Visit note: service contractor for nuclear plants

They clear spills, move waste and recover dropped loads where people should not stay. They build and repair their own field equipment in a general workshop, and want a remotely driven tracked robot with a five-axis arm and a gripper. They expect to build five a year and to service them with hand tools.

What it must do:
- Lift 100 kg straight ahead, 0.9 m from the arm's vertical axis, and 40 kg at 1.4 m. To either side and behind, 40 kg at 0.7 m is enough.
- Grip objects up to 230 mm wide. Their other tools have the ISO 9409-1-50-4-M6 pattern and must fit the wrist.
- Drive at 0.9 m/s on level floors, cross sills and hoses 80 mm high, and turn on the spot on dry concrete with 100 kg in the gripper.
- Pass an 800 mm doorway. Parked, it has to fit a lift car 1,400 mm deep and a van bay 1,300 mm high.
- Weigh no more than 300 kg, for their tail lift.
- Work four hours on a charge. Their job logs average 300 W. Their chargers are 24 V.

Conditions: indoors and out, -30 to +40 °C, hosed down after each job, IP65.

Safety matters most to them. If power fails, the load must stay in the gripper, the arm must stay where it is and the vehicle must not roll. They want a stop button on the machine and a stop at the operator's desk. A lost link must also stop it. After a remote stop the operator must be able to restart without sending anyone in. The operator works out of sight, by radio or trailing cable, and needs a view of the jaws.

## Design

The hard case is 100 kg held 0.9 m ahead of a vehicle that may weigh only 300 kg and must pass an 800 mm door. Tipping comes first, then joint torque, then what happens when the power goes.

**Keeping 100 kg from tipping it**

I put the turret forward and the two batteries behind it, as ballast. The end road wheels stand 184.5 mm ahead of the turret axis and 397.5 mm behind it. I estimate the chassis at 150 kg, centred 0.29 m behind the axis, the turret at 40 kg and the arm at 70 kg. About the front wheels the load and arm give 100 × 0.72 + 70 × 0.42 = 101 kg m, against 150 × 0.47 + 40 × 0.18 = 78. It tips.

A longer fixed track would cure that, but it turns badly. With 360 kg on dry concrete and friction of 0.8, the 582 mm between end wheels needs 0.8 × 3,530 × 0.582 / 4 / 0.524 = 784 N at each track. A 770 mm base needs 1,040 N, and a front wheel on the floor also stops the track climbing a sill.

So the front idlers sit on levers. Raised, the track's nose is 103 to 127 mm off the floor. Lowered by 20°, the idlers stand 373 mm ahead of the axis, within about 3 mm of the floor. The balance becomes 69 kg m against 114. One actuator drives both levers through a cross-beam. With the whole weight on the idlers they need 3,530 N × 0.282 m = 996 N m, and 8 kN at a 148 mm arm gives 1,180.

The road wheels ride in four bogies. A free bogie would let the hull pitch under load, so each has a stop at level and only the two middle wheels of a side can rise.

The hull is 400 mm wide, with 80 mm tracks at 524 mm centres. Side rails stand further out than the lever bolts and bring the overall width to 708 mm.

**Torque at each joint**

Linear actuators on the arm would be simple, but folding it for the van takes 125° of elbow travel. I use strain-wave reducers at shoulder, elbow, wrist and roll.

The shoulder sees 100 × 9.81 × 0.9 = 883 N m plus about 410 from the arm, near 1,300. Its motor stage gives 14 N m × 160 × 0.7 = 1,570, and I rate the joint at 1,500.

The elbow is tightest. With forearm and gripper level, the load hangs 0.97 m out: 952 N m, plus about 170 for the forearm and gripper. That 1,120 is 3% over the reducer's mean rating of 1,090, though well under its 1,530 peak. The next size would put more weight at the end of the upper arm, so the controller instead keeps a 100 kg load within 0.93 m of the elbow, measured level: 981 × 0.93 + 170 = 1,082 N m. That still allows the lift at 0.9 m: with the elbow straight above the shoulder it takes 981 × 0.9 + 170 = 1,053. The 170 is an estimate, so forearm and gripper must be weighed before that limit is set.

The wrist carries 981 N × 0.39 m = 383 N m and about 25 for the gripper, against 430. That 25 must be weighed too. With the gripper level, the centre of a 100 kg load may therefore lie only about 20 mm beyond the grip point. Roll is rated at 80 N m, which lets it lie 80 mm to the side. The turret's gearmotor gives 150 × 48/17 = 420 N m, rated at 400. That swings the loaded arm on a floor tilted 15° (1,300 × sin 15° = 336). A crossed-roller bearing, 120 × 180 × 25, takes the tilting moment.

Stiffness matters more than strength in the upper arm. Its tube is 200 mm across with a 6 mm wall, and the shoulder's 2,390 N m peak stresses it to only 14 MPa.

Each track has a 950 W motor with a 50:1 gearhead: 95 N m at a 108 mm pitch radius is 880 N, against the 784 needed to turn with the weight spread evenly.

**A grip that stays shut**

Swinging jaws meet a wide object at an angle and push it out, so the jaws run parallel on four-bar links. A Tr 16 × 2 screw drives them. Its lead angle is about 2.4°, far below the friction angle, so it holds without a brake. At full opening the nut's 11 kN becomes 5.9 kN × 36 / 110 = 1.9 kN a jaw, and I count on 1.7 after pin friction. Holding 100 kg then needs a friction coefficient of 0.29, which is why the pads have hardened teeth. A safe lift asks for twice the hold, and wet steel may not give 0.58. Heavy loads therefore need lips that reach under them, at most 15 mm deep to let 230 mm in between them, and offset so that the jaws still shut. On these pads, lips would hold the teeth off any load that runs on past the pad's edge, such as a bar gripped by its middle. They belong on a second pair of pads, for heavy loads only. Its shape, and how its lips get under a load that stands on the floor, have to be worked out. Friction alone may carry only half of what slips in a test.

The gripper bolts to a flange of the customer's pattern, so their own tools fit once it is off. Its screw runs back into the wrist, where a gear is bonded to it, so the change is a workshop job, and the other tool must close the 16 mm hole that the screw leaves.

**Stopping without sending anyone in**

Tracks, turret, shoulder, elbow, wrist and roll have spring brakes. The idler actuator and the grip screw lock themselves. One permit line runs through the stop button, the remote-stop relay, a latch and the controller. It enables every gate driver and brake release, so losing it shuts all the bridges off and closes the brakes. Logic and camera stay alive on their own supply. Only the machine's stop button or main switch drops the latch, so a remote stop or lost link can be cleared from the desk.

A torque sensor at the shoulder lets the controller weigh the load and hold it to a chart of load against reach.

**Making five a year**

Five a year pays for no casting dies. The hull is laser-cut, bent and welded 5052 aluminium. Bosses and seats that must line up are machined after welding. The arm's housings are turned or milled from 6061, or from 7075 where bolts and bearings load them hard. Axles are 42CrMo4 and gripper plates stainless. The track is the one part that needs a mould: chloroprene rubber on an endless polyester carcass, which stretches enough for the idlers to drop.

Motors, reducers, bearings, seals and batteries are bought. The shoulder and elbow reducers are component sets cased to order, because stock housed units are too wide, so they will be long-lead spares.

**Wires, assembly and service**

Power, CAN and video run as one trunk through the hollow turret, shoulder trunnion and elbow, with a plug at each link. A slip ring feeds the camera on the gripper. The shoulder motor's two cables and the torque sensor's lead loop outside, behind the shoulder, and could snag. They need a guard.

The welded hull gets axles, drives, wheels and tracks first. The turret is built on the bench and lowered through the deck, then shoulder, arm and wrist follow. Eight wing screws open the hatch over the batteries. The idler axles slide in slots to tension the tracks.

**Check against the visit note**

- 100 kg at 0.9 m ahead: met by calculation for arm and balance, with the idlers down. Missed for the grip, which lacks margin without the pads for heavy loads. Tipping and the grip on wet steel are to be tested.
- 40 kg at 1.4 m ahead: met by calculation. Reach to the grip point is 630 + 580 + 390 = 1,600 mm. With the arm's centre even 1 m out, the balance is 40 × 1.03 + 70 × 0.63 = 85 kg m against 114, and the shoulder sees (40 × 1.4 + 70) × 9.81 = 1,236 N m against 1,500.
- 40 kg at 0.7 m aside: met by calculation, 31 kg m against 50. Behind, 16 against 32. At full reach behind, 5 kg keeps to 80% of that 32 only if the arm's centre lies within 0.68 m of the axis, so the arm must be weighed before the chart is set.
- Grip 230 mm: met, 262 mm between the pads and 232 between lips 15 mm deep. ISO flange: met for tools that centre in its 31.5 mm recess; its rim is 76 mm across, not the standard 63. The contractor must say whether any tool centres on the rim; it would need an adapter.
- 0.9 m/s: met, 1.0 m/s on the level. Battery current allows full torque on both tracks only up to 0.7 m/s.
- 80 mm sill: 103 mm under the nose, to be tested.
- Turning with 100 kg: to be tested, idlers up and the load drawn in to 0.5 m. If the weight gathers under the road wheels, each track needs about 1,060 N, or 115 N m at the sprocket. That is above the rated 95, though under the 200 N m peak.
- 800 mm door: met, 708 mm.
- Parking: met, about 1,210 mm long and 1,110 mm high with the gripper rolled flat.
- 300 kg: met, 260 kg as modelled; to be weighed again with the larger batteries.
- Four hours: 24 V × 60 Ah = 1.44 kWh against 1.2. At this rate lead-acid cells give roughly 85% of that, so it is marginal when warm and to be tested. Missed at -30 °C, where lead-acid cells lose much of their capacity. Larger batteries, insulated and warmed from the charger before a job, must cure both; their size has to be worked out within the 40 kg left. The chocks and bearers round the present ones must move to make room, as they leave only 1 mm at each side and 8 mm in length.
- 24 V charging: met for voltage, with two 12 V batteries in series. The lead is sized for 8 A, so the chargers' current has to be asked.
- Own workshop and hand tools: not shown. Pressed bearings and bonded gears need more than hand tools, and the contractor must say who can cut gears and bore the welded hull.
- IP65 and the temperature range: to be tested.
- Holding without power, both stops, lost link and remote restart: provided for, to be tested.
- Cable: not shown, as the tether ends open 0.73 m past its gland; its length, reel and the operator's desk have to be worked out. A view of the jaws: met if the lens takes in about 80°, which the tips of both pads need when fully open; it has to be specified. Radio: missed, because the modem sits in a closed aluminium hull with no antenna outside; it needs a sealed one on the hull, chosen for the band that the plants allow, which the note doesn't give. A view for driving: missed. The gripper's camera is the only one, so the operator has to drive by it too. A held load can hide a person from it, so the hull must get driving cameras front and rear. Their places, with a view past idlers, arm and load, and their leads to the controller have to be worked out.

The note gives no radiation dose. The electronics are ordinary industrial parts, so a limit must be agreed before use.

The model that follows doesn't have the pads for heavy loads, the larger batteries, the antenna, the driving cameras, the cable guard, the full tether and the operator's desk yet. I won't release the robot before they are done and the elbow limit and the load chart are set.

design.py (build123d, millimetres) builds the pieces and their assembly, and ends with product, the parts list, where each made piece names the folder of its shop programs. Its other words: bodies: what moves as one, the first standing still; joins: how the copies of a body hold; joints: a tree, each at 0 in the pose drawn; stops: copies that meet at the end of a range; loops: pins that close a linkage; couples: gears, screws, belts and cables; followers: pushed along until they touch; order: each copy with the way it comes from, and how far; show: about six seconds of the product at work; yearly: how many are made in a year; spec: the ratings, loads, sizes and flows of such a product; drives: what moves each axis; tools: tool points with their payload; harnesses: wires and cables with their ends, holds and runs, cut to length; tolerances: datums, sizes and fits that matter, by piece. Part 1 of 6:

FILE: design.py
"""Tracked heavy-lift robot for nuclear sites, with a five-axis arm and a parallel gripper."""

import math
from collections import defaultdict
from contextlib import contextmanager
from dataclasses import dataclass, field, replace

from build123d import *


# An outline is a list of corners (u, v[, radius]): (x, y) across Z, (x, z) across Y, (y, z) across X.
# A turned profile is a list of (radius, height[, chamfer]).

# Metric threads: pitch, clearance hole, counterbore, socket head, its key, button head, button and countersunk key, hexagon
PITCH = {3: 0.5, 4: 0.7, 5: 0.8, 6: 1.0, 8: 1.25, 10: 1.5}
CLEARANCE = {3: 3.4, 4: 4.5, 5: 5.5, 6: 6.6, 8: 9, 10: 11}
COUNTERBORE = {3: 6.5, 4: 8, 5: 10, 6: 11, 8: 14, 10: 17.5}
CAP_HEAD = {3: 5.5, 4: 7, 5: 8.5, 6: 10, 8: 13, 10: 16}
CAP_KEY = {3: 2.5, 4: 3, 5: 4, 6: 5, 8: 6, 10: 8}
BUTTON_HEAD = {3: 5.7, 4: 7.6, 5: 9.5, 6: 10.5, 8: 14, 10: 17.5}
SMALL_KEY = {3: 2, 4: 2.5, 5: 3, 6: 4, 8: 5, 10: 6}
HEXAGON = {6: (10, 4), 8: (13, 5.3), 10: (16, 6.4)}
WASHERS = {4: (4.3, 12, 1), 5: (5.5, 18, 2), 6: (6.4, 18, 1.6), 8: (8.4, 16, 1.6)}  # ISO 7093, for M5 ISO 7094, for M8 ISO 7089: bore, outside, thickness
RIVET_NUTS = {4: (6, 9, 1.4, 14), 6: (9, 13, 2, 17)}  # body, flange, its thickness, length
CAP, BUTTON, SUNK, HEX, SET = "ISO4762", "ISO7380", "ISO10642", "ISO4017", "ISO4026"
SCREW_NAMES = {CAP: "Cap screw", BUTTON: "Button screw", SUNK: "Countersunk screw", HEX: "Hexagon bolt", SET: "Set screw"}
WAYS = {"+X": (1, 0, 0), "-X": (-1, 0, 0), "+Y": (0, 1, 0), "-Y": (0, -1, 0), "+Z": (0, 0, 1), "-Z": (0, 0, -1)}
SLIP = 0.04  # off the radius of a spigot or journal that slides in
PRESS = 0.03  # on the radius of a bush or plug that is pressed in
BOND = 0.02  # off the radius of a journal that is held by retaining compound, of a strength that a puller undoes
H7 = 0.01  # play in the radius of a keyed shaft, or of a bearing that floats or is bonded in its seat
K5 = 0.005  # on the radius of a bearing's journal
M7 = 0.005  # off the radius of a bearing's bored seat
NIP = 0.2  # the gap under a bearing's retainer, filled with sealant, so that its screws clamp the outer ring
LEAD_IN, BACKLASH = 0.5, 0.1


def polar(radius, angle, about=(0, 0)):
    return about[0] + radius * math.cos(math.radians(angle)), about[1] + radius * math.sin(math.radians(angle))


def ring(radius, count, start=0, about=(0, 0)):
    return [polar(radius, start + 360 * k / count, about) for k in range(count)]


def both(*points):
    """The points and their mirror images in the first coordinate."""
    return [(s * u, v) for u, v in points for s in ((1, -1) if u else (1,))]


def corners(u, v, about=(0, 0)):
    return [(about[0] + a * u, about[1] + b * v) for a in (1, -1) for b in (1, -1)]


def mirrored(*half):
    """A symmetric outline from its right half."""
    return [*half, *((-p[0], *p[1:]) for p in half[::-1] if p[0])]


def spot(axis, at, height):
    u, v = at
    return Vector({"X": (height, u, v), "Y": (u, height, v), "Z": (u, v, height)}[axis])


def facing(way, height=0, at=(0, 0), turn=0):
    """A place whose own z looks along way."""
    across = "+Y" if way[1] == "X" else "-X" if way == "+Y" else "+X"
    return Plane(spot(way[1], at, height), x_dir=WAYS[across], z_dir=WAYS[way]).location * Rot(0, 0, turn)


@dataclass
class Screws:
    """A set of like screws: their heads look along way and bear at seat, and they clamp the thickness grip."""
    kind: str
    d: int
    length: int
    way: str
    seat: float
    points: list
    grip: float
    strong: bool = False
    locked: bool = True
    frame: Location = field(default_factory=Location)

    def at(self, place):
        return replace(self, frame=place * self.frame)

    @property
    def places(self):
        return [self.frame * facing(self.way, self.seat, p) for p in self.points]

    @property
    def name(self):
        grade = " 12.9" if self.kind == CAP else " 10.9"
        return f"{SCREW_NAMES[self.kind]} M{self.d}x{self.length}" + grade * self.high_tensile + ", thread lock" * self.locked

    @property
    def high_tensile(self):
        """Such screws are coated with zinc flake; all others are stainless A2-70."""
        return self.strong or self.kind == CAP and self.d >= 8


@dataclass
class Gearmotor:
    """A bought gearmotor: its face lies at z = 0, its body below, its keyed shaft above. Pairs are (diameter, length)."""
    label: str
    gearhead: tuple
    overall: tuple
    pilot: tuple
    shaft: tuple
    key: tuple
    screws: Screws
    grams: int

    @property
    def keyed(self):
        return self.shaft[0], self.key[0]


@dataclass
class WaveGear:
    """A strain wave component set in a case that its maker builds to order; z runs from the output's face. The journal in its bearing is
    (radius, where it ends); the snout round that bearing, the nose round the flexspline's cup and the rim are (radius, where it begins)."""
    label: str
    ratio: int
    journal: tuple
    snout: tuple
    nose: tuple
    rim: tuple
    length: float
    screws: Screws


# ---- Pose, axes and ranges
TURRET_ANGLE, SHOULDER_ANGLE, ELBOW_ANGLE, WRIST_ANGLE, ROLL_ANGLE, JAW_ANGLE = -71, 34, -64, 117.5, 2, 31
SHOULDER_HEIGHT, UPPER_ARM, FOREARM, TOOL_POINT = 538, 630, 580, 390
TURRET_RANGE, SHOULDER_RANGE, ELBOW_RANGE, WRIST_RANGE, ROLL_RANGE = 180, 100, 125, 120, 180
LEVER_DOWN, LEVER_UP, BOGIE_SWING = 20, 5, 12  # the actuator's stroke ends with the cleats 7 mm under the rails
SHOULDER = Pos(0, 0, SHOULDER_HEIGHT) * Rot(0, 0, TURRET_ANGLE)
UPPER = SHOULDER * Rot(0, SHOULDER_ANGLE, 0)
FORE = UPPER * Pos(0, 0, UPPER_ARM) * Rot(0, ELBOW_ANGLE, 0)
WRIST = FORE * Pos(0, 0, FOREARM) * Rot(0, WRIST_ANGLE, 0)
GRIPPER = WRIST * Rot(0, 0, ROLL_ANGLE)

# ---- Parts that several joints share
WIRE_TUBE_R, WIRE_BORE_R, WIRE_SEAL_L = 15, 12, 10
WIRE_SEAL = [(4.5, 0, 1), (13, 0, 1.5), (13, WIRE_SEAL_L, 1.5), (4.5, WIRE_SEAL_L, 1)]
ENCODER_R, ENCODER_GAP_R, ENCODER_H = 35, 22, 10
ENCODER_SCREWS = Screws(CAP, 3, 14, "+Z", ENCODER_H, ring(31, 3, 90), ENCODER_H)
BOARD_T, BOARD_LIFT = 1.6, 6
SERVO_BOARD, POWER_BOARD = (100, 46), (110, 80)
SERVO_SCREWS = Screws(CAP, 3, 6, "+Z", BOARD_T, corners(46, 19), BOARD_T)
POWER_SCREWS = Screws(CAP, 3, 6, "+Z", BOARD_T, [*corners(51, 36), (0, 0)], BOARD_T)
SERVO_PLUGS = {"J1": (-42, 0), "J2": (-26, 0), "J3": (42, 0), "J4": (-4, -18.2), "J7": (-39.2, 17.3), "J8": (-4, -11)}  # bus in, bus out, motor, angle encoder, camera, torque sensor
POWER_PLUGS = {"J1": (-32, 31), "J2": (-6, 31), "J3": (-28, -33), "J5": (46, 12), "J6": (38, -13), "J7": (13, -13), "J8": (-9.5, -33), "J9": (38, -33), "J10": (-47, 2), "J11": (17, -33)}
BUS_PINS = ["+24V", "+24V", "+24V_AUX", "CANH", "VIDEO_P", "GND", "GND", "PERMIT", "CANL", "VIDEO_N"]
MOTOR_PINS = ["MOTOR_U", "+24V_FUSED", "MOTOR_V", "+5V", "RS_A", "MOTOR_W", "MOTOR_U", "BRAKE", "MOTOR_V", "GND", "RS_B", "MOTOR_W"]
SENSOR_PINS = ["+5V", "GND", "RS_A", "RS_B"]
CAMERA_WIRES = [("+24V_CAMERA", "red"), ("GND", "black"), ("VIDEO_P", "white"), ("VIDEO_N", "blue")]
CONTROLLER_PINS = ["+24V_LOGIC", "GND", "CANH", "CANL", "VIDEO_P", "VIDEO_N", "STOP_OK", "SAFE", "ENABLE", "DRIVES_SENSE"]
TRACTION_PINS = {"CANH": "yellow", "CANL": "green", "GND": "black", "PERMIT": "grey"}
PANEL_PINS = ["LOGIC_FUSED", "+24V_LOGIC", "START", "GND", "LAMP_ON", "LAMP_DRIVES", "CANH", "CANL"]
SPACER_STUDS = Screws(CAP, 3, 6, "+Z", -BOARD_LIFT, SERVO_SCREWS.points, 0)
STANDOFF_D, DOWEL_D, DOWEL_L, LONG_DOWEL_L = 4.2, 8, 14, 24
GLAND_THREAD, GLAND_PITCH, GLAND_BORE = 12, 1.5, 7
BEARINGS = {  # bore, outside, width, what is ordered, grams
    "Wheel bearing": (20, 47, 18, "double-row ball bearing 4204-2RS", 140),
    "Idler bearing": (20, 42, 12, "BEARING 6004", 69),
    "Roller bearing": (15, 32, 9, "BEARING 6002", 30),
    "Sprocket bearing": (40, 62, 12, "ball bearing 61908-2RS", 115),
    "Turret bearing": (120, 180, 25, "crossed roller bearing RB12025", 2620),
    "Shoulder bearing": (50, 80, 16, "ball bearing 6010-2RS", 260),
    "Wrist bearing": (35, 55, 10, "ball bearing 61907-2RS", 80),
    "Roll bearing": (70, 100, 13, "sealed crossed roller bearing RB7013UU", 350),
    "Tail bearing": (10, 19, 5, "BEARING 6800", 6),
    "Thrust bearing": (12, 32, 10.75, "taper roller bearing 30201", 45),
}

# ---- Running gear
TRACK_Y, TRACK_W, BELT_T, CLEAT_H, TRACK_TEETH = 262, 80, 10, 5, 58
CLEAT, GUIDE_TOOTH, GUIDE_W = [(18.8, -3), (14, CLEAT_H)], [(15, 3), (14, -2), (7.5, -29, 3)], 18
CARCASS_T, PITCH_LINE, CARCASS_WINDOW = 2, 7, (20, 8)  # fabric on the belt's pitch line, punched at each tooth for the rubber to pass
TRACK_SOCKET, TRACK_SOCKET_Y = [(12.1, -3), (9.2, 5), (9.2, 8)], (10.5, 27.5)  # two under each cleat take the sprocket's teeth
STRIP_W = TRACK_W / 2 - TRACK_SOCKET_Y[1]
WHEEL_R, ROLLER_R, SPROCKET_R, HUB_R = 84, 52, 101, 56
WHEEL_Z, AXLE_Z, FRONT_AXLE_X, REAR_AXLE_X, SPROCKET_X, WHEEL_BASE = WHEEL_R + BELT_T + CLEAT_H, 155, -91, 304, 610, 187
BOGIE_ENDS = [(s * WHEEL_BASE / 2, WHEEL_Z - AXLE_Z) for s in (-1, 1)]
IDLER_AT, ROLLER_AT, EYE_AT = (-283, 47), (192, 101), (-267, 82)  # from the lever's pivot
TRACK_RUN = [(SPROCKET_X, AXLE_Z, SPROCKET_R), (FRONT_AXLE_X + ROLLER_AT[0], AXLE_Z + ROLLER_AT[1], ROLLER_R),
             (FRONT_AXLE_X + IDLER_AT[0], AXLE_Z + IDLER_AT[1], WHEEL_R), (FRONT_AXLE_X - WHEEL_BASE / 2, WHEEL_Z, WHEEL_R),
             (REAR_AXLE_X + WHEEL_BASE / 2, WHEEL_Z, WHEEL_R)]
# Heights in the following profiles run outward from the middle of the track.
AXLE_R, JOURNAL_R, JOURNAL_FILLET, JOURNAL_Z, BUSH_R, AXLE_TIP_R, LEVER_BUSH_R, INNER_BUSH_R = 10, 12.5, 2.5, (-48.9, 47.5), 14.5, 11, 12.5, 19
GROOVE, WHEEL_FACE, LEVER_GAP, LEVER_T, CAP_T = 12, 38, 49, 8, 3
STUB_R, STUB_SQUARE = 17, 76
# One axle carries both front bogies and the levers. It lies in two bosses, which are faced and bored in line once the hull is welded
AXLE_BOSS_R, AXLE_BOSS_Z = (25, 30), (-92, -72, -59)
AXLE_BOSS_BLANK = [(STUB_R - 2.5, AXLE_BOSS_Z[0]), (AXLE_BOSS_R[1], AXLE_BOSS_Z[0], 1), (AXLE_BOSS_R[1], AXLE_BOSS_Z[1]), (AXLE_BOSS_R[0], AXLE_BOSS_Z[1]),
                   (AXLE_BOSS_R[0], AXLE_BOSS_Z[2] + 2.5), (STUB_R - 2.5, AXLE_BOSS_Z[2] + 2.5)]
REAR_STUB_FLANGE = [(0, -72), (STUB_R - SLIP, -72, LEAD_IN), (STUB_R - SLIP, -62), (49, -62), (49, -52), (STUB_R - SLIP, -52)]
FRONT_AXLE_END, REAR_STUB_END, BOGIE_HUB, BUSH_FLANGE_T = 57.4, 12.4, (-45.5, 12), 3
REAR_STUB_SCREWS = Screws(SUNK, 8, 20, "+Z", -52, [polar(36, a) for a in (0, 90, 180, 220, 315)], 10)  # uneven, so that each axle fits its own side only
PIVOT_BOLT = Screws(HEX, 10, 20, "+Z", FRONT_AXLE_END + 3, [(0, 0)], 3)
BOGIE_CAP_SCREW = Screws(SUNK, 10, 25, "+Z", REAR_STUB_END + 8, [(0, 0)], 8)
BOGIE_T, BOGIE_HUB_R, BOGIE_END_R = 20, 19, 32
BEARING_RETAINER_SCREWS = Screws(SUNK, 3, 10, "+Z", 11, ring(27.5, 4, 45), 2)
# A keel under each bogie's hub ends in a tongue, which swings between two lugs on the hull or in a notch of the rear flange.
# It meets one side when the bogie is level: only the two middle wheels can rise, and the hull stands on its end wheels
KEEL_HALF, KEEL_DEPTH, TONGUE_TOP, TONGUE_END = 7.5, 50, 32, -61
BOGIE_LUG, BOGIE_NOTCH_TOP = [(KEEL_HALF, -KEEL_DEPTH), (46, -KEEL_DEPTH), (46, -40), (KEEL_HALF, -TONGUE_TOP)], 27
WHEEL_AXLE_END, WHEEL_SOCKET_FLOOR = 29.5, 30
HUB_SCREW = Screws(SUNK, 8, 25, "+Z", WHEEL_FACE, [(0, 0)], WHEEL_FACE - WHEEL_SOCKET_FLOOR)
HALF_WHEEL_SOCKET = [(0, WHEEL_FACE), (0, WHEEL_SOCKET_FLOOR), (AXLE_R + SLIP, WHEEL_SOCKET_FLOOR), (AXLE_R + SLIP, 9, LEAD_IN), (14, 9), (14, GROOVE)]
WHEEL_CORE_R, WHEEL_CORE_STEP = (16, 25), 24  # barrel and flange of the metal core in a plastic wheel
TYRE = [(HUB_R + SLIP, GROOVE), (WHEEL_R, GROOVE, 2), (WHEEL_R, 40, 2), (HUB_R + SLIP, 40)]  # polyurethane, bonded to its hub
WHEEL_WINDOWS, WHEEL_WINDOW_D = ring(46, 6), 33
WHEEL_CAP_R, ROLLER_CAP_R, HUB_CAP_R, SPROCKET_CAP_R = 54, 47, 28, 61
WHEEL_CAP_SCREWS = Screws(SUNK, 4, 10, "+Z", WHEEL_FACE + CAP_T, ring(30, 3), CAP_T)
WHEEL_CAP = [(0, WHEEL_FACE), (WHEEL_CAP_R, WHEEL_FACE), (WHEEL_CAP_R, 42.5, 1), (49, 42.5, LEAD_IN), (49, WHEEL_FACE + CAP_T), (0, WHEEL_FACE + CAP_T)]
ROLLER_CAP_SCREWS = replace(WHEEL_CAP_SCREWS, length=12)
HUB_CAP_SCREWS = Screws(BUTTON, 4, 25, "+Z", WHEEL_FACE + CAP_T, ring(21, 4), WHEEL_FACE + CAP_T - WHEEL_CORE_STEP)
WHEEL_TURNS, IDLER_TURN, ROLLER_TURN = (60, 80, 36, 44), 78, 97
IDLER_HUB = [(19, -26), (21 - M7, -26), (21 - M7, -WHEEL_FACE, LEAD_IN), (HUB_R, -WHEEL_FACE, 1), (HUB_R, -GROOVE), (50, -GROOVE)]
ROLLER = [(14, -29), (16 - PRESS, -29), (16 - PRESS, -WHEEL_FACE, LEAD_IN), (ROLLER_R, -WHEEL_FACE, 2), (ROLLER_R, -GROOVE), (20, -GROOVE)]
LEVER_OUTLINE = [(0, 0, 27), (*ROLLER_AT, 24), (-315, 44, 25)]
LEVER_WINDOWS = [[(-18, 72, 6), (154, 96, 6), (154, 82, 6), (19, 3, 6)], [(-226, 49, 6), (-101, 63, 6), (-106, 9, 6), (-226, 27, 6)]]
INNER_LEVER_WINDOW = [(-12, 73, 6), *LEVER_WINDOWS[0][1:3], (31, 10, 6)]  # it leaves a wall round the larger bush
LEVER_SLOT, LEVER_SPACERS, LEVER_HOLE = [(-321, 43.2, 5.5), (-253, 50, 5.5)], [(-90, 73), (-29, 79)], (14, (-53, 24))
LEVER_BOLT = Screws(HEX, 8, 25, "+Z", LEVER_GAP + LEVER_T + WASHERS[8][2], [(0, 0)], LEVER_T + WASHERS[8][2])
INNER_LEVER_SCREW = Screws(SUNK, 8, 20, "+Z", LEVER_GAP + LEVER_T, [(0, 0)], LEVER_T)  # flush, to pass the hull
IDLER_WASHER = [(5.5, 0), (21, 0), (21, 5, 2), (5.5, 5)]
IDLER_BOLT = Screws(HEX, 10, 30, "+Z", LEVER_GAP + LEVER_T + 5, [(0, 0)], LEVER_T + 5, strong=True)
BEAM, BEAM_END = (-231, -201, 20, 60), TRACK_Y - LEVER_GAP - LEVER_T
BEAM_BOLTS = [Screws(HEX, 10, 25, way, s * (BEAM_END + LEVER_T), [(-221, 49), (-210, 31)], LEVER_T, strong=True) for way, s in (("-Y", -1), ("+Y", 1))]
BEAM_DOWELS = [(-208, 52), (-223, 28)]  # they take the levers' torque
CRANK_OUTLINE, CRANK_W, CLEVIS_GAP, CLEVIS_PIN_D = [(-256, 20, 0), (-231, 20, 0), (-231, 58, 0), (*EYE_AT, 18)], 40, 16, 12
CRANK_SCREWS = Screws(CAP, 8, 45, "+X", BEAM[1], corners(11, 9, (0, 38)), BEAM[1] - BEAM[0])
SPINDLE_R, SPROCKET_BEARINGS_Z, CIRCLIP = 20, (-44, -6), (18.75, 23, 6.05, 7.8)  # circlip DIN 471 40 x 1.75
DRIVE_SEAT_R, DRIVE_SEAT_Z = (60, 83), (-62, -54)  # a ring on the hull's side; it is faced, bored and tapped once the hull is welded
DRIVE_SEAT_BLANK = [(DRIVE_SEAT_R[0] - 2, DRIVE_SEAT_Z[0]), (DRIVE_SEAT_R[1], DRIVE_SEAT_Z[0]), (DRIVE_SEAT_R[1], DRIVE_SEAT_Z[1] + 2), (DRIVE_SEAT_R[0] - 2, DRIVE_SEAT_Z[1] + 2)]
SPINDLE = [(16, 10), (SPINDLE_R - H7, 10, LEAD_IN), (SPINDLE_R - H7, 7.9), (CIRCLIP[0], 7.9), (CIRCLIP[0], 6), (SPINDLE_R - H7, 6), (SPINDLE_R - H7, -44), (23, -44), (23, -46),
           (DRIVE_SEAT_R[1], -46, 1), (DRIVE_SEAT_R[1], DRIVE_SEAT_Z[1]), (DRIVE_SEAT_R[0] - SLIP, DRIVE_SEAT_Z[1]), (DRIVE_SEAT_R[0] - SLIP, -59, LEAD_IN), (54, -59), (54, DRIVE_SEAT_Z[1]), (16, DRIVE_SEAT_Z[1])]
SPINDLE_SCREWS = Screws(SUNK, 8, 25, "+Z", -46, ring(72, 6), 8, strong=True)  # two diameters of thread in seat and side, clear of the seams
SPROCKET_WEB_R, SPROCKET_WEB_T, SPROCKET_HUB_R, SPROCKET_HUB_END, SPROCKET_SEAT_R, SPROCKET_BORE = 62, 16, 42, 14, 31 - M7, (11, 37.5)
SPROCKET_DRIVER = [(0, 11), (31 - SLIP, 11, LEAD_IN), (31 - SLIP, SPROCKET_HUB_END), (SPROCKET_HUB_R, SPROCKET_HUB_END), (SPROCKET_HUB_R, 22, LEAD_IN), (22, 22), (22, 37.5, 1), (0, 37.5)]
SPROCKET_TEETH, RIM_TOOTH, RIM_TOOTH_H, RIM_TOOTH_END, RIM_TOOTH_TURN = 15, [(11.1, -3), (7.1, 8)], 5.5, 26, 3  # so turned, the teeth of both rims line up
DRIVE_PINS, DRIVE_PIN_L = ring(51, 3, 15), 40  # they take the torque from the hub into both rims
SPROCKET_RIM = [(SPROCKET_HUB_R + 0.2, SPROCKET_WEB_T / 2), (SPROCKET_WEB_R, SPROCKET_WEB_T / 2), (SPROCKET_WEB_R, GROOVE), (SPROCKET_R + RIM_TOOTH_H, GROOVE, 1),
                (SPROCKET_R + RIM_TOOTH_H, RIM_TOOTH_END, 1), (SPROCKET_R, RIM_TOOTH_END), (SPROCKET_R, 32), (100, 35), (97, 37), (92, WHEEL_FACE), (SPROCKET_HUB_R + 0.2, WHEEL_FACE)]
SPROCKET_CAP_SCREWS = Screws(BUTTON, 5, 45, "+Z", WHEEL_FACE + CAP_T, ring(51, 6), 33)
INNER_RIM_SCREWS = Screws(BUTTON, 5, 45, "-Z", -WHEEL_FACE, ring(51, 6, 30), 30)
SPROCKET_DRIVER_SCREWS = Screws(CAP, 6, 20, "+Z", 22, ring(36.5, 6, 15), 8, strong=True)
TRACK_MOTOR = Gearmotor("brushless motor 24 V 950 W 4500 rpm with 50:1 gearhead for 95 N m, spring brake and absolute encoder", (88, 70), (86, 198), (32, 3), (24, 91), (8, 25),
                        Screws(SUNK, 6, 20, "+Z", 8, ring(37, 6), 8), 6800)

# ---- Hull
HULL_Y, SIDE_T, DECK_Z, DECK_T, FLOOR_Z, FLOOR_T, NOSE_T = 200, 10, 335, 6, 104, 5, 4
INSIDE_Y, BOW_X, STERN_X, NOTCH_Y, FLOOR_BEND_R, NOSE_BEND_R = HULL_Y - SIDE_T, -140, 667, 34, 8, 12
NOSE = [(BOW_X, 328), (-268, 297), (-254, 135), (BOW_X, FLOOR_Z)]
FLOOR = [(BOW_X, FLOOR_Z), (STERN_X, FLOOR_Z), (STERN_X, DECK_Z - DECK_T)]
NOSE_SKIN = [tuple(Vector(*end) + (Vector(*bend) - Vector(*end)).normalized() * back)[:2] for end, bend, back in ((NOSE[0], NOSE[1], 0.97), (NOSE[3], NOSE[2], 1.09))]
NOSE_SKIN[1:1] = NOSE[1:3]  # its square edges stop short, to touch the bulkhead
NOSE_OUTLINE = [NOSE[0], *((*p, NOSE_BEND_R + NOSE_T) for p in NOSE[1:3]), NOSE[3]]
SIDE_OUTLINE = [(BOW_X, DECK_Z), *NOSE_OUTLINE, (672, FLOOR_Z), (718, 243, 10), (718, 280, 10), (677, 349, 5), (661, 354, 2), (667, DECK_Z)]
DRIVE_BULGE_R, DRIVE_HOLE_R = 89, 45
MOTOR_LEAD_ANGLE, LEAD_NOTCH = 150, (50, 9)  # the track motor's lead passes the side through this notch
REEL_BOLTS = [Screws(HEX, 6, 10, way, s * HULL_Y, [(676, 314), (691, 284), (707, 256)], 0) for way, s in (("-Y", -1), ("+Y", 1))]
HATCH, HATCH_OPENING, LID_T = (146, 636, -197, 197, 4), (170, 610, -172, 172, 6), 3
# The lids close on the flanges of their rivet nuts, which squeezes the gaskets of closed-cell EPDM foam by about a third
HATCH_GAP, HATCH_GASKET_T, HATCH_GASKET_INSIDE, SEALING_WASHER_T = RIVET_NUTS[6][2], 3, (152, 629, -188, 188, 6), 1
NOSE_GAP, NOSE_GASKET_T, NOSE_GASKET = RIVET_NUTS[4][2], 2, (-29, 41, -59, 59, 15)
HATCH_TOP = DECK_Z + HATCH_GAP + LID_T
WING_SCREWS = Screws(CAP, 6, 20, "+Z", HATCH_TOP + SEALING_WASHER_T, [(x, y) for x in (159, 392, 622) for y in (-181, 0, 181) if (x, y) != (392, 0)], SEALING_WASHER_T + LID_T)
NOSE_SLOPE = math.degrees(math.atan2(NOSE[0][1] - NOSE[1][1], NOSE[0][0] - NOSE[1][0]))
NOSE_W, NOSE_Y = INSIDE_Y - NOTCH_Y - NOSE_T, (INSIDE_Y + NOTCH_Y + NOSE_T) / 2
NOSE_TOP = Pos(BOW_X, 0, NOSE[0][1]) * Rot(0, -NOSE_SLOPE, 0) * Pos(-57, 0, 0)
NOSE_LID, NOSE_OPENING = (-50, 50, -72, 72, 4), (-22, 34, -52, 52, 8)
NOSE_SCREWS = Screws(BUTTON, 4, 16, "+Z", NOSE_GAP + LID_T, corners(43, 62), LID_T)
TURRET_SEAT = [(106, 321), (129.7, 321), (129.7, DECK_Z), (140, DECK_Z), (140, 341, 3), (106, 341, 1)]
TURRET_SEAT_BLANK = [(105, 321), *TURRET_SEAT[1:4], (140, 342, 4), (105, 342)]  # with stock to mill off after welding
FRAME_T, FRAME_HALF, TURRET_BEAM_Z, TURRET_RIB_Z = 10, 130, 254, 264  # bulkhead, beam and two ribs carry the seat
CHOCK, CHOCK_Y = (260, 480, FLOOR_Z + FLOOR_T, 129), 175  # beside the batteries
TURRET_BOLTS = Screws(HEX, 8, 25, "+Z", 350, ring(118, 6, 30), 9)
BEARER, BEARER_T, BEARER_Z, BEARERS_X = 30, 5, 232, (220, 518, 590)
BEARER_HOLES = (-150, -60, 0, 60, 150)
ACTUATOR_PIVOT = (-160, 287)
CLEVIS_OUTLINE, CLEVIS_FOOT = [(BOW_X, 274, 0), (BOW_X, 300, 0), (*ACTUATOR_PIVOT, 13)], (-31, 31, 260, 314, 3)
CLEVIS_SCREWS = Screws(CAP, 6, 14, "-X", BOW_X - 5, corners(25, 20, (0, ACTUATOR_PIVOT[1])), 5)
CLEVIS_PIN_SCREW = Screws(BUTTON, 6, 12, "+Z", CRANK_W / 2 + WASHERS[6][2], [(0, 0)], WASHERS[6][2])
ACTUATOR_GLAND = facing("-X", BOW_X, (0, 124))  # its lead passes under the front axle
STOP_BUTTON_AT, CHARGING_SOCKET_AT, VENT_AT, GAS_OUTLET_AT, PANEL_DEPTH = (115, 300), (-115, 300), (0, 310), (172, 290), 24  # on the stern

# ---- Rails
RAIL_D, POST_D, STRUT_D, RAIL_WALL, RAIL_BEND_R, RAIL_Y, RAIL_Z = 22, 20, 18, 3, 90, 343, 341
RAIL = [(-314, 78), (-185, 0), (612, 0), (723, 64)]  # x, and inward from the straight
FRONT_POST_X, MIDDLE_POST_X, REAR_POST_X, STRUT_Z, REAR_FOOT_Z = -141, 243, 557, 224, 309
BRACKET_T, FOOT_R, FOOT_T = 8, 18, 8
BRACKET_OUTLINE = [(0, 0, 21), (-19, -62, 8), (19, -62, 8)]
BRACKET_SCREWS = Screws(BUTTON, 6, 16, "+Z", BRACKET_T, both((16, -58), (16, -28)), BRACKET_T)
FOOT_SCREW = Screws(CAP, 8, 20, "-Z", -SIDE_T, [(0, 0)], SIDE_T)
FOOT_REACH = RAIL_Y - HULL_Y - FOOT_T
FRONT_POST_L, MIDDLE_POST_L = RAIL_Y - HULL_Y - BRACKET_T, 114
STRUT_KNEE, STRUT_LEG, STRUT_RISE, STRUT_BEND_R = 65, 78, 35, 45
STRUT = [(0, 0), (STRUT_KNEE, 0), polar(STRUT_LEG, STRUT_RISE, (STRUT_KNEE, 0))]
REAR_POST_L, REAR_POST_RISE = math.hypot(FOOT_REACH, RAIL_Z - REAR_FOOT_Z), math.degrees(math.atan2(RAIL_Z - REAR_FOOT_Z, FOOT_REACH))

# ---- Lever actuator: z runs from its pivot to its eye, x points up
LEVER = Pos(FRONT_AXLE_X, 0, AXLE_Z)
ACTUATOR_RUN = (FRONT_AXLE_X + EYE_AT[0] - ACTUATOR_PIVOT[0], AXLE_Z + EYE_AT[1] - ACTUATOR_PIVOT[1])
ACTUATOR_L, ACTUATOR_MOTOR_X = math.hypot(*ACTUATOR_RUN), 33
ACTUATOR = Pos(ACTUATOR_PIVOT[0], 0, ACTUATOR_PIVOT[1]) * Rot(0, math.degrees(math.atan2(*ACTUATOR_RUN)), 0)

# ---- Turret; heights from the floor
TURRET_BEARING_Z, TURRET_TOP = (360, 385), 392
TURRET_HOUSING = [(71.5, 336), (102, 336), (102, 333), (106 - SLIP, 333, 1), (106 - SLIP, 341), (130, 341), (130, 350, 1.5), (104, 350), (104, TURRET_TOP), (90 - M7, TURRET_TOP, LEAD_IN),
                  (90 - M7, TURRET_BEARING_Z[0]), (82, TURRET_BEARING_Z[0]), (82, 359), (71.5, 359)]
# The end stop: a lug on the quill pushes a loose roller to either end of its pocket in the housing, which allows a little over a full turn
STOP_ROLLER_R, STOP_ROLLER_Z, STOP_CIRCLE_R, QUILL_R, STOP_LUG_ANGLE, STOP_POCKET_ANGLE = 6, (341.5, 359.5), 71.5, 65, 12, 15
CASE_LIP_X = -25  # the gear case slides home against a lip that runs on behind this line
TURRET_RETAINER = [(78, 386), (82, 386), (82, TURRET_BEARING_Z[1]), (90 - SLIP, TURRET_BEARING_Z[1], LEAD_IN), (90 - SLIP, TURRET_TOP + NIP), (104, TURRET_TOP + NIP, LEAD_IN),
                   (104, 398, 1), (78, 398, LEAD_IN)]
TURRET_SHAFT = [(30, 360.3), (49.5, 360.3, LEAD_IN), (49.5, 364.3), (60 + K5, 364.3, LEAD_IN), (60 + K5, TURRET_BEARING_Z[1]), (69, TURRET_BEARING_Z[1]), (69, 414), (90, 414, 1),
                (90, 421, LEAD_IN), (62, 421), (62, 396), (30, 396, 3)]
TURRET_QUILL = [(WIRE_BORE_R, 266, 1), (WIRE_TUBE_R - BOND, 266, LEAD_IN), (WIRE_TUBE_R - BOND, 296), (25 - SLIP, 296, 1), (25 - SLIP, 314), (47, 314), (47, 340),
                (71, 340), (71, 359), (QUILL_R, 359), (QUILL_R, TURRET_BEARING_Z[0]), (60 - H7, TURRET_BEARING_Z[0]), (60 - H7, 364, LEAD_IN), (50, 364), (50, 360), (28, 360, 2), (28, 330), (WIRE_BORE_R, 314)]
TURRET_SEAL = (69, 78.2, 392.5, 398)
RETAINER_SCREWS = Screws(CAP, 6, 20, "+Z", 398, ring(97, 12), 6, strong=True)  # at 12 N m each presses 6.7 kN on the ring, which the shoulder's peak lifts with 5.3
TURRET_MODULE, TURRET_TEETH, TURRET_GEAR_Z, TURRET_GEAR_BORE_R = 2.5, (48, 17), (290, 314), 25
TURRET_PINION_X = TURRET_MODULE * sum(TURRET_TEETH) / 2
TURRET_GEAR_SCREWS = Screws(CAP, 8, 80, "-Z", 301, ring(38, 8), 59.3)
GEAR_CASE_Z, GEAR_CASE_R, GEAR_CASE_LOBE_R, MESHING_WAY = (278, 288, 336), (86, 102 - H7), 42, 14
GEAR_CASE_SCREWS = Screws(CAP, 8, 70, "-Z", GEAR_CASE_Z[0], ring(95, 8)[1:], 58)
TURRET_MOTOR = Gearmotor("brushless motor 24 V 170 W 3000 rpm with 400:1 gearhead for 150 N m, spring brake and absolute encoder", (81, 85), (76, 160), (40, 3), (19, 36), (6, 22),
                         Screws(SUNK, 6, 25, "+Z", 16, ring(32.5, 4, 45), 16, strong=True), 4200)
# The pinion runs in two needle bearings, so that the gearhead bears torque alone; heights from the motor's face
TURRET_MOTOR_SEAT, PINION_JOURNAL_R, NEEDLE_R, PINION_ENDS, PINION_TEETH_Z = Pos(TURRET_PINION_X, 0, 272), 17.5, 21, (4, 56), (17, 43)
PINION_BRACKET_Z, BRACKET_LIP, THRUST_WASHER_R, BRACKET_DOWELS = (16, 44.2, 56.2), 2, 26, [polar(34.5, a) for a in (-70, 70)]
PINION_BRACKET_SCREWS = Screws(CAP, 6, 50, "+Z", PINION_BRACKET_Z[2], [polar(34.5, a) for a in (-90, 0, 90)], PINION_BRACKET_Z[2] - PINION_BRACKET_Z[0], strong=True)
STUDS, STUD_L, NUT_H = ring(80, 8, 22.5), 28, 6.8  # class 8.8; studs and nuts take thread lock

# ---- The reducers of shoulder and elbow. Stock housed units of these sizes are wider than the joints, so seal and bearing lie in line with the
# component set, whose circular spline is the rim: size 58 is 195 x 73 with a cup of 148, size 50 is 170 x 63 with a cup of 128
SHOULDER_GEAR = WaveGear("strain wave component set size 58, 160:1, 1570 N m mean, 2390 N m peak, cased to order with crossed roller bearing 120 x 150 x 16, seal, hollow wave generator and strain gauges",
                         160, (62, 23), (79.5, 1), (80, 8), (97.5, 50), 96, Screws(CAP, 6, 30, "-Z", 34, ring(92, 16, -56.25)[:14], 16, strong=True))
ELBOW_GEAR = WaveGear("hollow strain wave component set size 50, 160:1, 1090 N m mean, 1530 N m peak, cased to order with crossed roller bearing 80 x 120 x 16 and seal",
                      160, (40, 43), (64, 18), (69, 39), (85, 84), 106, Screws(CAP, 8, 25, "-Z", 73, ring(77, 12, 15), 11))
REDUCER_OUTPUT_R, REDUCER_FLANGE_T, REDUCER_BORE_R, REDUCER_INPUT_R, HUB_PILOT_R, INPUT_HUB_R = 62, 17, 18, 30, 30, 15
REDUCER_OUTPUT_SCREWS = Screws(CAP, 10, 30, "-Z", -14, ring(48, 12, 15), 14)
REDUCER_INPUT_SCREWS = Screws(SUNK, 5, 20, "+Z", ELBOW_GEAR.length + 11, ring(24, 4, 45), 11)
# The gearhead, 40 long, and 10 mm of the motor reach through the wave generator into the cup; motor, brake and encoder are 70 long in all.
SHOULDER_MOTOR = Gearmotor("flat brushless motor 24 V 300 W 3000 rpm with 16:1 gearhead for 14 N m, spring brake and absolute encoder, IP65, with two sockets", (118, 6), (90, 46), (90, 50), (16, 70), (5, 16),
                           Screws(CAP, 5, 16, "-Z", -6, ring(53, 6, 30), 6), 3100)
SHOULDER_MOTOR_TAIL = (28, 60)  # radius and end of its encoder's cap

# ---- Shoulder: x forward, y along the axis, z up from the axis
YOKE_R, YOKE_FOOT, PEDESTAL_R, PEDESTAL_Z = 86, -100, 90, -117
SADDLE = mirrored((YOKE_R, YOKE_FOOT), (YOKE_R, -75), (63, -67))
NEAR_CHEEK, FAR_CHEEK, CHEEK_RING_R, CHEEK_RING_Y, CHEEK_FLOOR = (-110, -68), (58, 100), 98, 84, -90
YOKE_OUTLINE = [(-YOKE_R, YOKE_FOOT, 0), (YOKE_R, YOKE_FOOT, 0), (0, 0, YOKE_R)]
CHEEK_CREST, CHEEK_POCKET = [(-42, 60), (30, 60), (30, 78), (10, 94), (-42, 94)], [(-66, -88, 8.5), (66, -88, 8.5), (66, 56, 40), (-66, 56, 40)]
SADDLE_WIRE_WAY, SADDLE_WIRE_D, SADDLE_SLOT, SADDLE_ROOF = (-56, -80), 15, (-66, -46, -24, 16, 8.5), -92
STUD_ENDS = Screws(CAP, 8, 15, "-Z", PEDESTAL_Z, STUDS, 0)
NEAR_CHEEK_SCREWS = Screws(CAP, 8, 35, "-Y", -88, both((76, -80)), 20)
FAR_CHEEK_SCREWS = Screws(CAP, 10, 45, "+Y", CHEEK_RING_Y, both((76, -83), (59, -90)), 26)
PEDESTAL_SCREWS = Screws(CAP, 8, 20, "-Z", YOKE_FOOT - 8, both((0, 70), (46, 66), (14, -78)), 8)
CHEEK_DOWELS = [(0, -78), (16, 68)]  # reamed with both cheeks lined up on a mandrel
SIDE_BOX, SIDE_BOX_Y = [(-82, -84), (-56, -100), (58, -100), (84, -84), (84, 74, 45), (-82, 74, 45)], -157
SIDE_BOX_ROOM = [(-69, -87, 12), (70, -87, 12), (70, 60, 36), (-69, 60, 36)]
SIDE_BOX_SCREWS = Screws(CAP, 4, 50, "-Y", SIDE_BOX_Y + 4, both((0, 67), (45, 66), (75.5, 28), (75.5, -18), (75.5, -63), (45, -94), (0, -94)), 43)
SERVICE_PLUG_AT, SERVICE_PLUG = facing("-Y", SIDE_BOX_Y, (0, -17)), [(0, -3), (15 - SLIP, -3, LEAD_IN), (15 - SLIP, 0), (29, 0), (29, 3, 1), (21, 3), (21, 15, 2), (14, 15), (14, 24), (0, 24)]
SERVICE_PLUG_SCREWS = Screws(BUTTON, 3, 6, "+Z", 3, ring(25, 6), 3)
BOX_GLANDS = {name: facing("-X", -82, (-134, z)) for name, z in (("power", 20), ("signal", -2), ("torque", -34))}
CREST_BLOCK, CREST_SCREWS = (-40, 8, -110, -102), Screws(CAP, 4, 16, "+Z", 102, [(-34, -106), (-10, -106)], 8)
SHOULDER_BOARD = facing("-Y", CHEEK_FLOOR - BOARD_LIFT, (6, -59))
SHOULDER_ENCODER = facing("-Y", CHEEK_FLOOR)
SHOULDER_REDUCER = facing("+Y", FAR_CHEEK[1] - SHOULDER_GEAR.rim[1])
MOTOR_FLANGE_R, REDUCER_LIP = (80, 105), (74, 5)  # the lip on the reducer centres flange and lid
MOTOR_FLANGE_SCREWS = Screws(SUNK, 5, 16, "+Y", 152, ring(89, 6), 6)
SHOULDER_MOTOR_SEAT = facing("-Y", 157)
MOTOR_SOCKETS = {"power": (8.5, facing("-X", -54, (13, -28))), "signal": (6, facing("-X", -54, (-13, -28)))}  # radius and place on the motor
TRANSDUCER, TRANSDUCER_H, TRANSDUCER_AT = (-15, 15, -20, 20, 3), 12, facing("-X", -95, (123, 0))  # on a flat of the reducer's rim
TRANSDUCER_SCREWS = Screws(CAP, 3, 16, "+Z", TRANSDUCER_H, [(0, -15), (0, 15)], TRANSDUCER_H)
MOTOR_LID = [(SHOULDER_MOTOR.pilot[0] / 2, 157, LEAD_IN), (105, 157, 1.5), (105, 152), (REDUCER_LIP[0] - H7, 152), (REDUCER_LIP[0] - H7, 147, LEAD_IN), (SHOULDER_MOTOR.pilot[0] / 2, 147)]
MOTOR_LID_SCREWS = Screws(BUTTON, 4, 12, "+Y", 157, ring(100.5, 12, 15), 5)
CABLE_CLAMPS = [facing("-X", -YOKE_R, (y, -90)) for y in (-50, 38)]
CLAMP_SCREW, LOOP_CABLE_D, SENSOR_CABLE_D = Screws(SUNK, 3, 16, "+Z", 9, [(0, 0)], 9), 7, 4
CLAMP_GROOVES = {"power": (6, LOOP_CABLE_D), "signal": (-6, LOOP_CABLE_D), "torque": (-11.8, SENSOR_CABLE_D)}  # place and diameter of each cable

# ---- Upper arm: z along it from the shoulder axis
HUB_Y, ARM_HUB_R, HUB_BORE_R, HUB_FLOOR, HUB_TOP = (-58, 56), 84, 70, 41, 112
HUB_NECK, HUB_WINDOW = mirrored((52, 40), (52, 92), (64, HUB_TOP)), (-44, HUB_FLOOR, -58, 78, 13)
SHOULDER_TRUNNION = [(WIRE_BORE_R, -101, 1), (WIRE_TUBE_R - BOND, -101, LEAD_IN), (WIRE_TUBE_R - BOND, -84), (25 - H7, -84, LEAD_IN), (25 - H7, -67), (29, -67), (29, -66), (ARM_HUB_R, -66),
                     (ARM_HUB_R, -58), (HUB_BORE_R - H7, -58), (HUB_BORE_R - H7, -55, LEAD_IN), (WIRE_BORE_R, -55, 3)]  # it floats in its bearing, as the reducer's own locates the arm
SHOULDER_TRUNNION_SCREWS = Screws(SUNK, 5, 16, "-Y", -66, ring(77, 8, 22.5), 8)
CLAMP_RING = [(30, 36), (68, 36, 1), (68, HUB_FLOOR, 1), (30, HUB_FLOOR)]
PEAR_CAP, PEAR_FLANGE_R, PEAR_Y = [(0, 0, 27), (5, 21, 15)], 38.5, (14, 32, 36)
PEAR_SCREWS = Screws(CAP, 4, 8, "-Y", PEAR_Y[1], [polar(33, a) for a in (0, 150, 220, 290)], 4)
GREASE_SCREWS = Screws(BUTTON, 4, 6, "-Y", PEAR_Y[0], [(8, 22), (6, -15)], 0)
ARM_FOOT = [(18, HUB_TOP, 1), (100, HUB_TOP, 1), (100, 125, LEAD_IN), (83 - SLIP, 125), (83 - SLIP, 128, 1), (18, 128, 2)]
ARM_FOOT_SCREWS = Screws(CAP, 10, 35, "+Z", 128, both((41, -44), (41, -15), (41, 14), (41, 43)), 16)
ARM_TUBE = [(83, 125, LEAD_IN), (100, 125, LEAD_IN), (100, 320), (90, 341), (80, 341), (80, 355), (36, 355), (36, 333, 2), (83, 333), (83, 312), (94, 312), (94, 152), (83, 152)]
ARM_TUBE_SCREWS = Screws(CAP, 8, 20, "-Z", 120, [polar(91, a) for a in (0, 55, 78, 102, 125, 180, 235, 258, 282, 305)], 5)
CRANK_SEAT_SCREWS = Screws(CAP, 10, 35, "-Z", 333, ring(48, 8, 22.5), 22)
CRANK_X, CRANK_Y, CRANK_Z, CRANK_CHEEK_Y, CRANK_WEB = 80, (-59, 138), (355, 453), 58, (25, 37)
CRANK_ROOM, ELBOW_AT, ELBOW_RING_R, ELBOW_WALL_R, ELBOW_RIM_R, ELBOW_RING_Y = (-68, 68, 371, 445, 11), (0, UPPER_ARM), 96, 89, 105, (84, 104)
CRANK_WIRE_WAY = (0, -22)
CRANK_NOSE = mirrored((CRANK_X, CRANK_Z[0]), (CRANK_X, 600, 10))
ELBOW_REDUCER = facing("+Y", ELBOW_RING_Y[1] - ELBOW_GEAR.rim[1], ELBOW_AT)
ELBOW_MODULE, ELBOW_TEETH = 2, (80, 40)
ELBOW_GEAR_BLANK = [(r, ELBOW_GEAR.length + z) for r, z in ((17, -0.1), (29.5, -0.1), (29.5, 1), (82, 1), (82, 11), (17, 11))]  # with stock to grind on its seat
ELBOW_MOTOR_AT = (0, UPPER_ARM - ELBOW_MODULE * sum(ELBOW_TEETH) / 2)
ELBOW_MOTOR = Gearmotor("brushless motor 24 V 250 W 3000 rpm with 7:1 gearhead for 5.3 N m, spring brake and absolute encoder", (65, 34), (64, 138), (36, 3), (14, 27.5), (5, 20),
                        Screws(SUNK, 5, 20, "+Z", 10, ring(26, 4, 45), 10), 2300)
# The pinion's hub stands on the shaft's shoulder, and a screw in the shaft's end holds it there
ELBOW_PINION_Z, ELBOW_PINION_HUB, ELBOW_PINION_RECESS = (23, 33), (13, 4), (10.5, 28)
PINION_SCREW = Screws(BUTTON, 5, 12, "+Z", ELBOW_PINION_RECESS[1] + WASHERS[5][2], [(0, 0)], 2.5)
ELBOW_MOTOR_SEAT = facing("+Y", ELBOW_RING_Y[1], ELBOW_MOTOR_AT, 90)
CRANK_COVER_SCREWS = Screws(BUTTON, 4, 10, "-Y", CRANK_Y[0] - LID_T, both((0, 363), (74, 365), (74, 406), (74, 447), (0, 449)), LID_T)
MOTOR_PLATE = mirrored((79, 455, 4), (79, 575, 8), (50, 590, 4))
MOTOR_PLATE_SCREWS = Screws(BUTTON, 4, 12, "-Y", CRANK_CHEEK_Y - 4, both((72, 463), (72, 510), (72, 557)), 4)
ELBOW_CAN = [(0, -40), (37, -40, 2), (37, 50), (47, 50, 1), (47, 54), (34, 54), (34, -37), (0, -37)]
ELBOW_CAN_SCREWS = Screws(BUTTON, 4, 8, "-Y", 50, ring(42, 4, 45), 4)
GEAR_PLATE = [(-CRANK_X, CRANK_Z[0]), (CRANK_X, CRANK_Z[0]), (CRANK_X, 560), (-CRANK_X, 560)], [(-70, 480, 0), (70, 480, 0), (*ELBOW_AT, ELBOW_RIM_R)]
GEAR_PLATE_Y, GEAR_COVER_Y, GEAR_COVER_HUMP = 144, (150, 180), [(0, 425, 30), (*ELBOW_AT, 42)]
GEAR_PLATE_SCREWS = Screws(SUNK, 4, 16, "+Y", GEAR_PLATE_Y, both((74, 388), (74, 530)), 6)

GEAR_COVER_SCREWS = Screws(BUTTON, 4, 20, "+Y", GEAR_COVER_Y[0], both((0, 363), (74, 365), (74, 412), (74, 459), (74, 506), (74, 553)), 12)
ELBOW_RIM_SCREWS = Screws(BUTTON, 4, 12, "+Y", GEAR_COVER_Y[0], [polar(98, 30 * k, ELBOW_AT) for k in range(7)], 6)
ELBOW_BOARD = facing("-Y", CRANK_WEB[0] - BOARD_LIFT, (-8, 408))
ELBOW_ENCODER = facing("+Y", GEAR_PLATE_Y, ELBOW_AT)
ELBOW_STOP, ELBOW_STOP_W = [(80, 414), (85, 414), (85, 432, 10), (96, 443), (80, 459), (62, 459), (62, 453), (80, 453)], 58
ELBOW_STOP_SCREWS = [Screws(CAP, 5, 12, "+X", 85, [(y, 421) for y in (-21, 0, 21)], 5), Screws(CAP, 4, 10, "+Z", 459, [(72, y) for y in (-21, 0, 21)], 6)]
GREASE_PLUG = Screws(BUTTON, 5, 8, "+X", CRANK_X, [(122, 508)], 0)

# ---- Forearm: z along it from the elbow axis
DRUM_R, DRUM_Y, DRUM_FLOOR = 67, -62, (6, ELBOW_REDUCER.position.Y)
DRUM = [(57, DRUM_Y), (DRUM_R, DRUM_Y), (DRUM_R, 57, LEAD_IN), (64.5, 57), (64.5, 36), (REDUCER_OUTPUT_R, 36, LEAD_IN), (REDUCER_OUTPUT_R, DRUM_FLOOR[1]), (WIRE_TUBE_R + SLIP, DRUM_FLOOR[1]),
        (WIRE_TUBE_R + SLIP, DRUM_FLOOR[0], LEAD_IN), (57, DRUM_FLOOR[0])]  # its recess centres it on the reducer's output
DRUM_BLANK = [*DRUM[:3], (64, 57), (64, 36), (61.5, 36, LEAD_IN + 0.5), (61.5, DRUM_FLOOR[1] + 0.5), (WIRE_TUBE_R + SLIP, DRUM_FLOOR[1] + 0.5), *DRUM[-2:]]  # with stock to mill off after welding
DRUM_WIRE_WAY = (19, (0, -16))
CABLE_TUBE = [(WIRE_BORE_R, 17), (14, 3), (30, 3), (30, DRUM_FLOOR[0]), (WIRE_TUBE_R - BOND, DRUM_FLOOR[0]), (WIRE_TUBE_R - BOND, 155, LEAD_IN), (WIRE_BORE_R, 155, 1)]
CABLE_TUBE_SCREWS = Screws(BUTTON, 4, 10, "-Y", 3, ring(24, 3, 30), 3)
COLLAR_R, COLLAR_Z, NECK_FLANGE_Z = 53, (41, 92), 181
NECK = [(38, COLLAR_Z[0]), (69, COLLAR_Z[0]), (69, COLLAR_Z[1]), (48, COLLAR_Z[1]), (48, NECK_FLANGE_Z), (75, NECK_FLANGE_Z, 1), (75, 190), (38, 190)]
NECK_BOLTS = Screws(HEX, 8, 25, "-Z", NECK_FLANGE_Z - WASHERS[8][2], [polar(65, a + b) for a in (0, 180) for b in (-45, -15, 15, 45)], 9 + WASHERS[8][2])
NECK_PLUG = Screws(BUTTON, 3, 6, "-Y", -48, [(0, 118)], 0)  # closes the hole through which the arm is leak-tested
DRUM_CROWN, DRUM_CAP_Y = [(0, 0, 55), (0, 76, 12)], (-66, -86)
DRUM_CAP_SCREWS = Screws(BUTTON, 4, 12, "-Y", DRUM_CAP_Y[0], [polar(62, a) for a in (30, 150, 210, 270, 330)], 4)
DRUM_TIP_SCREWS = replace(DRUM_CAP_SCREWS, points=both((21, 85)))
FORE_X, FORE_Y, FORE_Z, FORK_Y, FORK_R, WRIST_AT = 77, (-59, 57), (190, 402), (-85, -60), 68, (0, FOREARM)
FORE_SECTION = [(FORE_Y[0], FORE_Z[0]), (FORE_Y[1], FORE_Z[0]), (FORE_Y[1], FORE_Z[1]), (FORK_Y[1], FORE_Z[1], 11), (FORK_Y[1], 660), (FORK_Y[0], 660), (FORK_Y[0], 383), (FORE_Y[0], 383)]
FORE_OUTLINE = [(6 - FORE_X, FORE_Z[0] + 6, 6), (FORE_X - 6, FORE_Z[0] + 6, 6), (FORE_X, 415, 0), (*WRIST_AT, FORK_R), (-FORE_X, 415, 0)]
FORE_ROOM, FORE_FLOOR, FORE_DUCT, FORE_SLOT = (-65, 65, 212, 361, 11), 45, (-38, 38, 345, 396, 11), (-16, 16, 386, 399, 6.4)
FORK_ROOM = [(-42, 418, 11), (42, 418, 11), (0, 490, 24)]
FORE_COVER = (-FORE_X, FORE_X, 196, 376, 4)
FORE_COVER_SCREWS = Screws(BUTTON, 4, 10, "-Y", FORE_Y[0] - LID_T, both((0, 204), (71, 204), (71, 286), (71, 368), (0, 368)), LID_T)
FORK_COVER = [(4 - FORE_X, 388, 4), (FORE_X - 4, 388, 4), (FORE_X, 415, 0), (*WRIST_AT, FORK_R), (-FORE_X, 415, 0)]
FORK_COVER_SCREWS = Screws(BUTTON, 3, 8, "-Y", FORK_Y[0] - LID_T, both((23, 400), (69, 402), (62, 464), (53, 520)), LID_T)
WRIST_DISC = [(28, -97), (72, -97, 1.5), (72, -88), (52, -88), (52, -94), (28, -94)]
WRIST_DISC_SLOT, WRIST_DISC_SLOT_ANGLE = (41, 69, -4.5, 4.5, 2.5), 252
WRIST_DISC_SCREWS = Screws(CAP, 4, 16, "-Y", -93, ring(61, 6), 8)
WRIST_CAP_R, WRIST_CAP_SCREWS = 40, Screws(SUNK, 3, 6, "-Y", -100, ring(34, 6), 3)
FORE_BOARDS = [facing("-Y", 3, (0, z)) for z in (239, 287, 335)]
BOARD_PILLARS = Screws(CAP, 3, 6, "+Z", 3 - FORE_FLOOR, SERVO_SCREWS.points, 0)
WRIST_ENCODER = facing("-Y", -73, WRIST_AT)
BELT_CASE, BELT_CASE_Y, BELT_CASE_R, BELT_CASE_WALL = mirrored((14, 262), (43, 272), (62, 298), (62, 560)), (57, 67, 104, 112, 145), 85, 6
BELT_CASE_BELLY, PULLEY_ROOM = (75, (0, 456)), mirrored((13, 268, 20), (39, 277, 20), (56, 300, 20), (56, 400, 11))
BELT_CASE_SCREWS = Screws(CAP, 8, 20, "+Y", 67, both((30, 289), (47, 371), (47, 391)), 10)
BELT_CASE_PLUG = Screws(BUTTON, 3, 6, "+X", BELT_CASE[2][0], [(80, 303)], 0)
BELT_CASE_DOWELS = both((46, 335))  # reamed with the case and the fork lined up on a mandrel
BELT_LID_SCREWS = Screws(BUTTON, 3, 8, "+Y", BELT_CASE_Y[-1] + LID_T, [*both((0, 265), (59, 305), (59, 380), (72, 456)), *(polar(82, a, WRIST_AT) for a in (0, 60, 120, 180))], LID_T)
WRIST_MOTOR_AT, BELT_SETTING = (0, 320), 0.8  # a motor shifts so far on its screws to tension its belt
WRIST_MOTOR = Gearmotor("brushless motor 24 V 140 W 4000 rpm with 9:1 gearhead for 2.8 N m, spring brake and absolute encoder", (60, 26), (58, 95), (32, 3), (12, 36), (4, 16),
                        Screws(BUTTON, 5, 16, "+Z", 8, ring(26, 4), 8), 1250)
WRIST_MOTOR_SEAT = facing("+Y", BELT_CASE_Y[2], WRIST_MOTOR_AT)
WRIST_REDUCER = facing("+Y", 55, WRIST_AT)
WRIST_REDUCER_SCREWS = Screws(CAP, 6, 25, "+Z", 28, ring(70, 12, 15), 16, strong=True)
WRIST_OUTPUT_SCREWS = Screws(CAP, 8, 20, "-Z", -8, ring(30, 10), 8)
WRIST_PILOT_R = 10  # centres the wrist on its reducer
WRIST_PULLEYS, WRIST_BELT_W, WRIST_BELT_Y, WRIST_INPUT = (18.5, 28.1), 15, 131, (14, 5)  # HTD 5M, 24 and 36 teeth

# ---- Wrist: z along the gripper from the wrist axis, x downward
WRIST_Y, WRIST_X, WRIST_Z, WRIST_STEP, WRIST_ROOM_END, ROLL_WALL = 55, (-103, 55), (-62, 77), (-46, -25), 42, (22, 28)
WRIST_TRUNNION = [(WIRE_BORE_R, -83, 1), (WIRE_TUBE_R - BOND, -83, LEAD_IN), (WIRE_TUBE_R - BOND, -70), (17.5 - H7, -70, LEAD_IN), (17.5 - H7, -59), (48, -59), (48, -WRIST_Y),
                  (37.5 - H7, -WRIST_Y), (37.5 - H7, -51, LEAD_IN), (WIRE_BORE_R, -51, 2)]  # it floats in its bearing, as the reducer's own locates the wrist
WRIST_TRUNNION_SCREWS = Screws(SUNK, 4, 10, "-Y", -59, ring(42.5, 6, 30), 4)
GRIP_MODULE, GRIP_TEETH, GRIP_GEAR_Z, GRIP_HUB, GRIP_SHANK, KEY_SEAT = 1.25, (72, 48), (-56, -46), (11, -26), (12, 4), 3.6
GRIP_MOTOR_AT, GRIP_WELL_R, GRIP_LOBE_R, GRIP_GEAR_ROOM_R, GRIP_GEAR_CASE_R, ROLL_MOTOR_AT = (GRIP_MODULE * sum(GRIP_TEETH) / 2, 0), 27, 52, 48, 51.5, (-72, -28)
GRIP_MOTOR = Gearmotor("brushless motor 24 V 150 W 6700 rpm with 74:1 gearhead for 13 N m, and absolute encoder", (42, 45), (40, 105), (22, 2), (10, 26), (3, 8),
                       Screws(SUNK, 4, 16, "+Z", 8, ring(16.5, 4, 45), 8), 750)
ROLL_MOTOR = Gearmotor("brushless motor 24 V 80 W 7000 rpm with 6:1 gearhead for 0.6 N m, spring brake and absolute encoder", (38, 18), (32, 160), (16, 2), (8, 21), (2, 9),
                       Screws(BUTTON, 4, 12, "+Z", 6, ring(15, 4, 21), 6), 700)
GRIP_MOTOR_SEAT, ROLL_MOTOR_SEAT = facing("-Z", -30, GRIP_MOTOR_AT), facing("+Z", ROLL_WALL[0], ROLL_MOTOR_AT)
ROLL_CAN = [(0, -147), (23, -147, 3), (23, -25), (22 - BOND, -25), (22 - BOND, -13, LEAD_IN), (20.5, -13), (20.5, -143), (0, -143)]
WRIST_LID_Z = (-100, -88)
WRIST_LID_SCREWS = Screws(CAP, 3, 30, "-Z", WRIST_LID_Z[1] + 3, [*corners(40, 50.5), *(polar(46, a, GRIP_MOTOR_AT) for a in (-40, 40))], 23)
WRIST_FACE_Z = 87
WRIST_FACE_SCREWS = Screws(CAP, 5, 16, "+Z", 83, [(-96, 0), *((x, s * y) for x, y in ((-96, 48), (-40, 47), (47, 47)) for s in (1, -1))], 6, strong=True)
PULLEY_COVER_AT, PULLEY_COVER_R, PULLEY_HOLE_D = (-72, -24), 15, 14  # the roll belt's tension is felt through this hole
PULLEY_COVER_SCREWS = Screws(BUTTON, 3, 8, "+Z", WRIST_FACE_Z + 2, [polar(11, a, PULLEY_COVER_AT) for a in (0, 180)], 2)
HOOD, HOOD_X = (-53, 53, -13, 68, 2), -128
HOOD_SCREWS = Screws(CAP, 4, 25, "-X", HOOD_X + 5, [(0, -6), (0, 34), (46, -6), (46, 61)], 20)
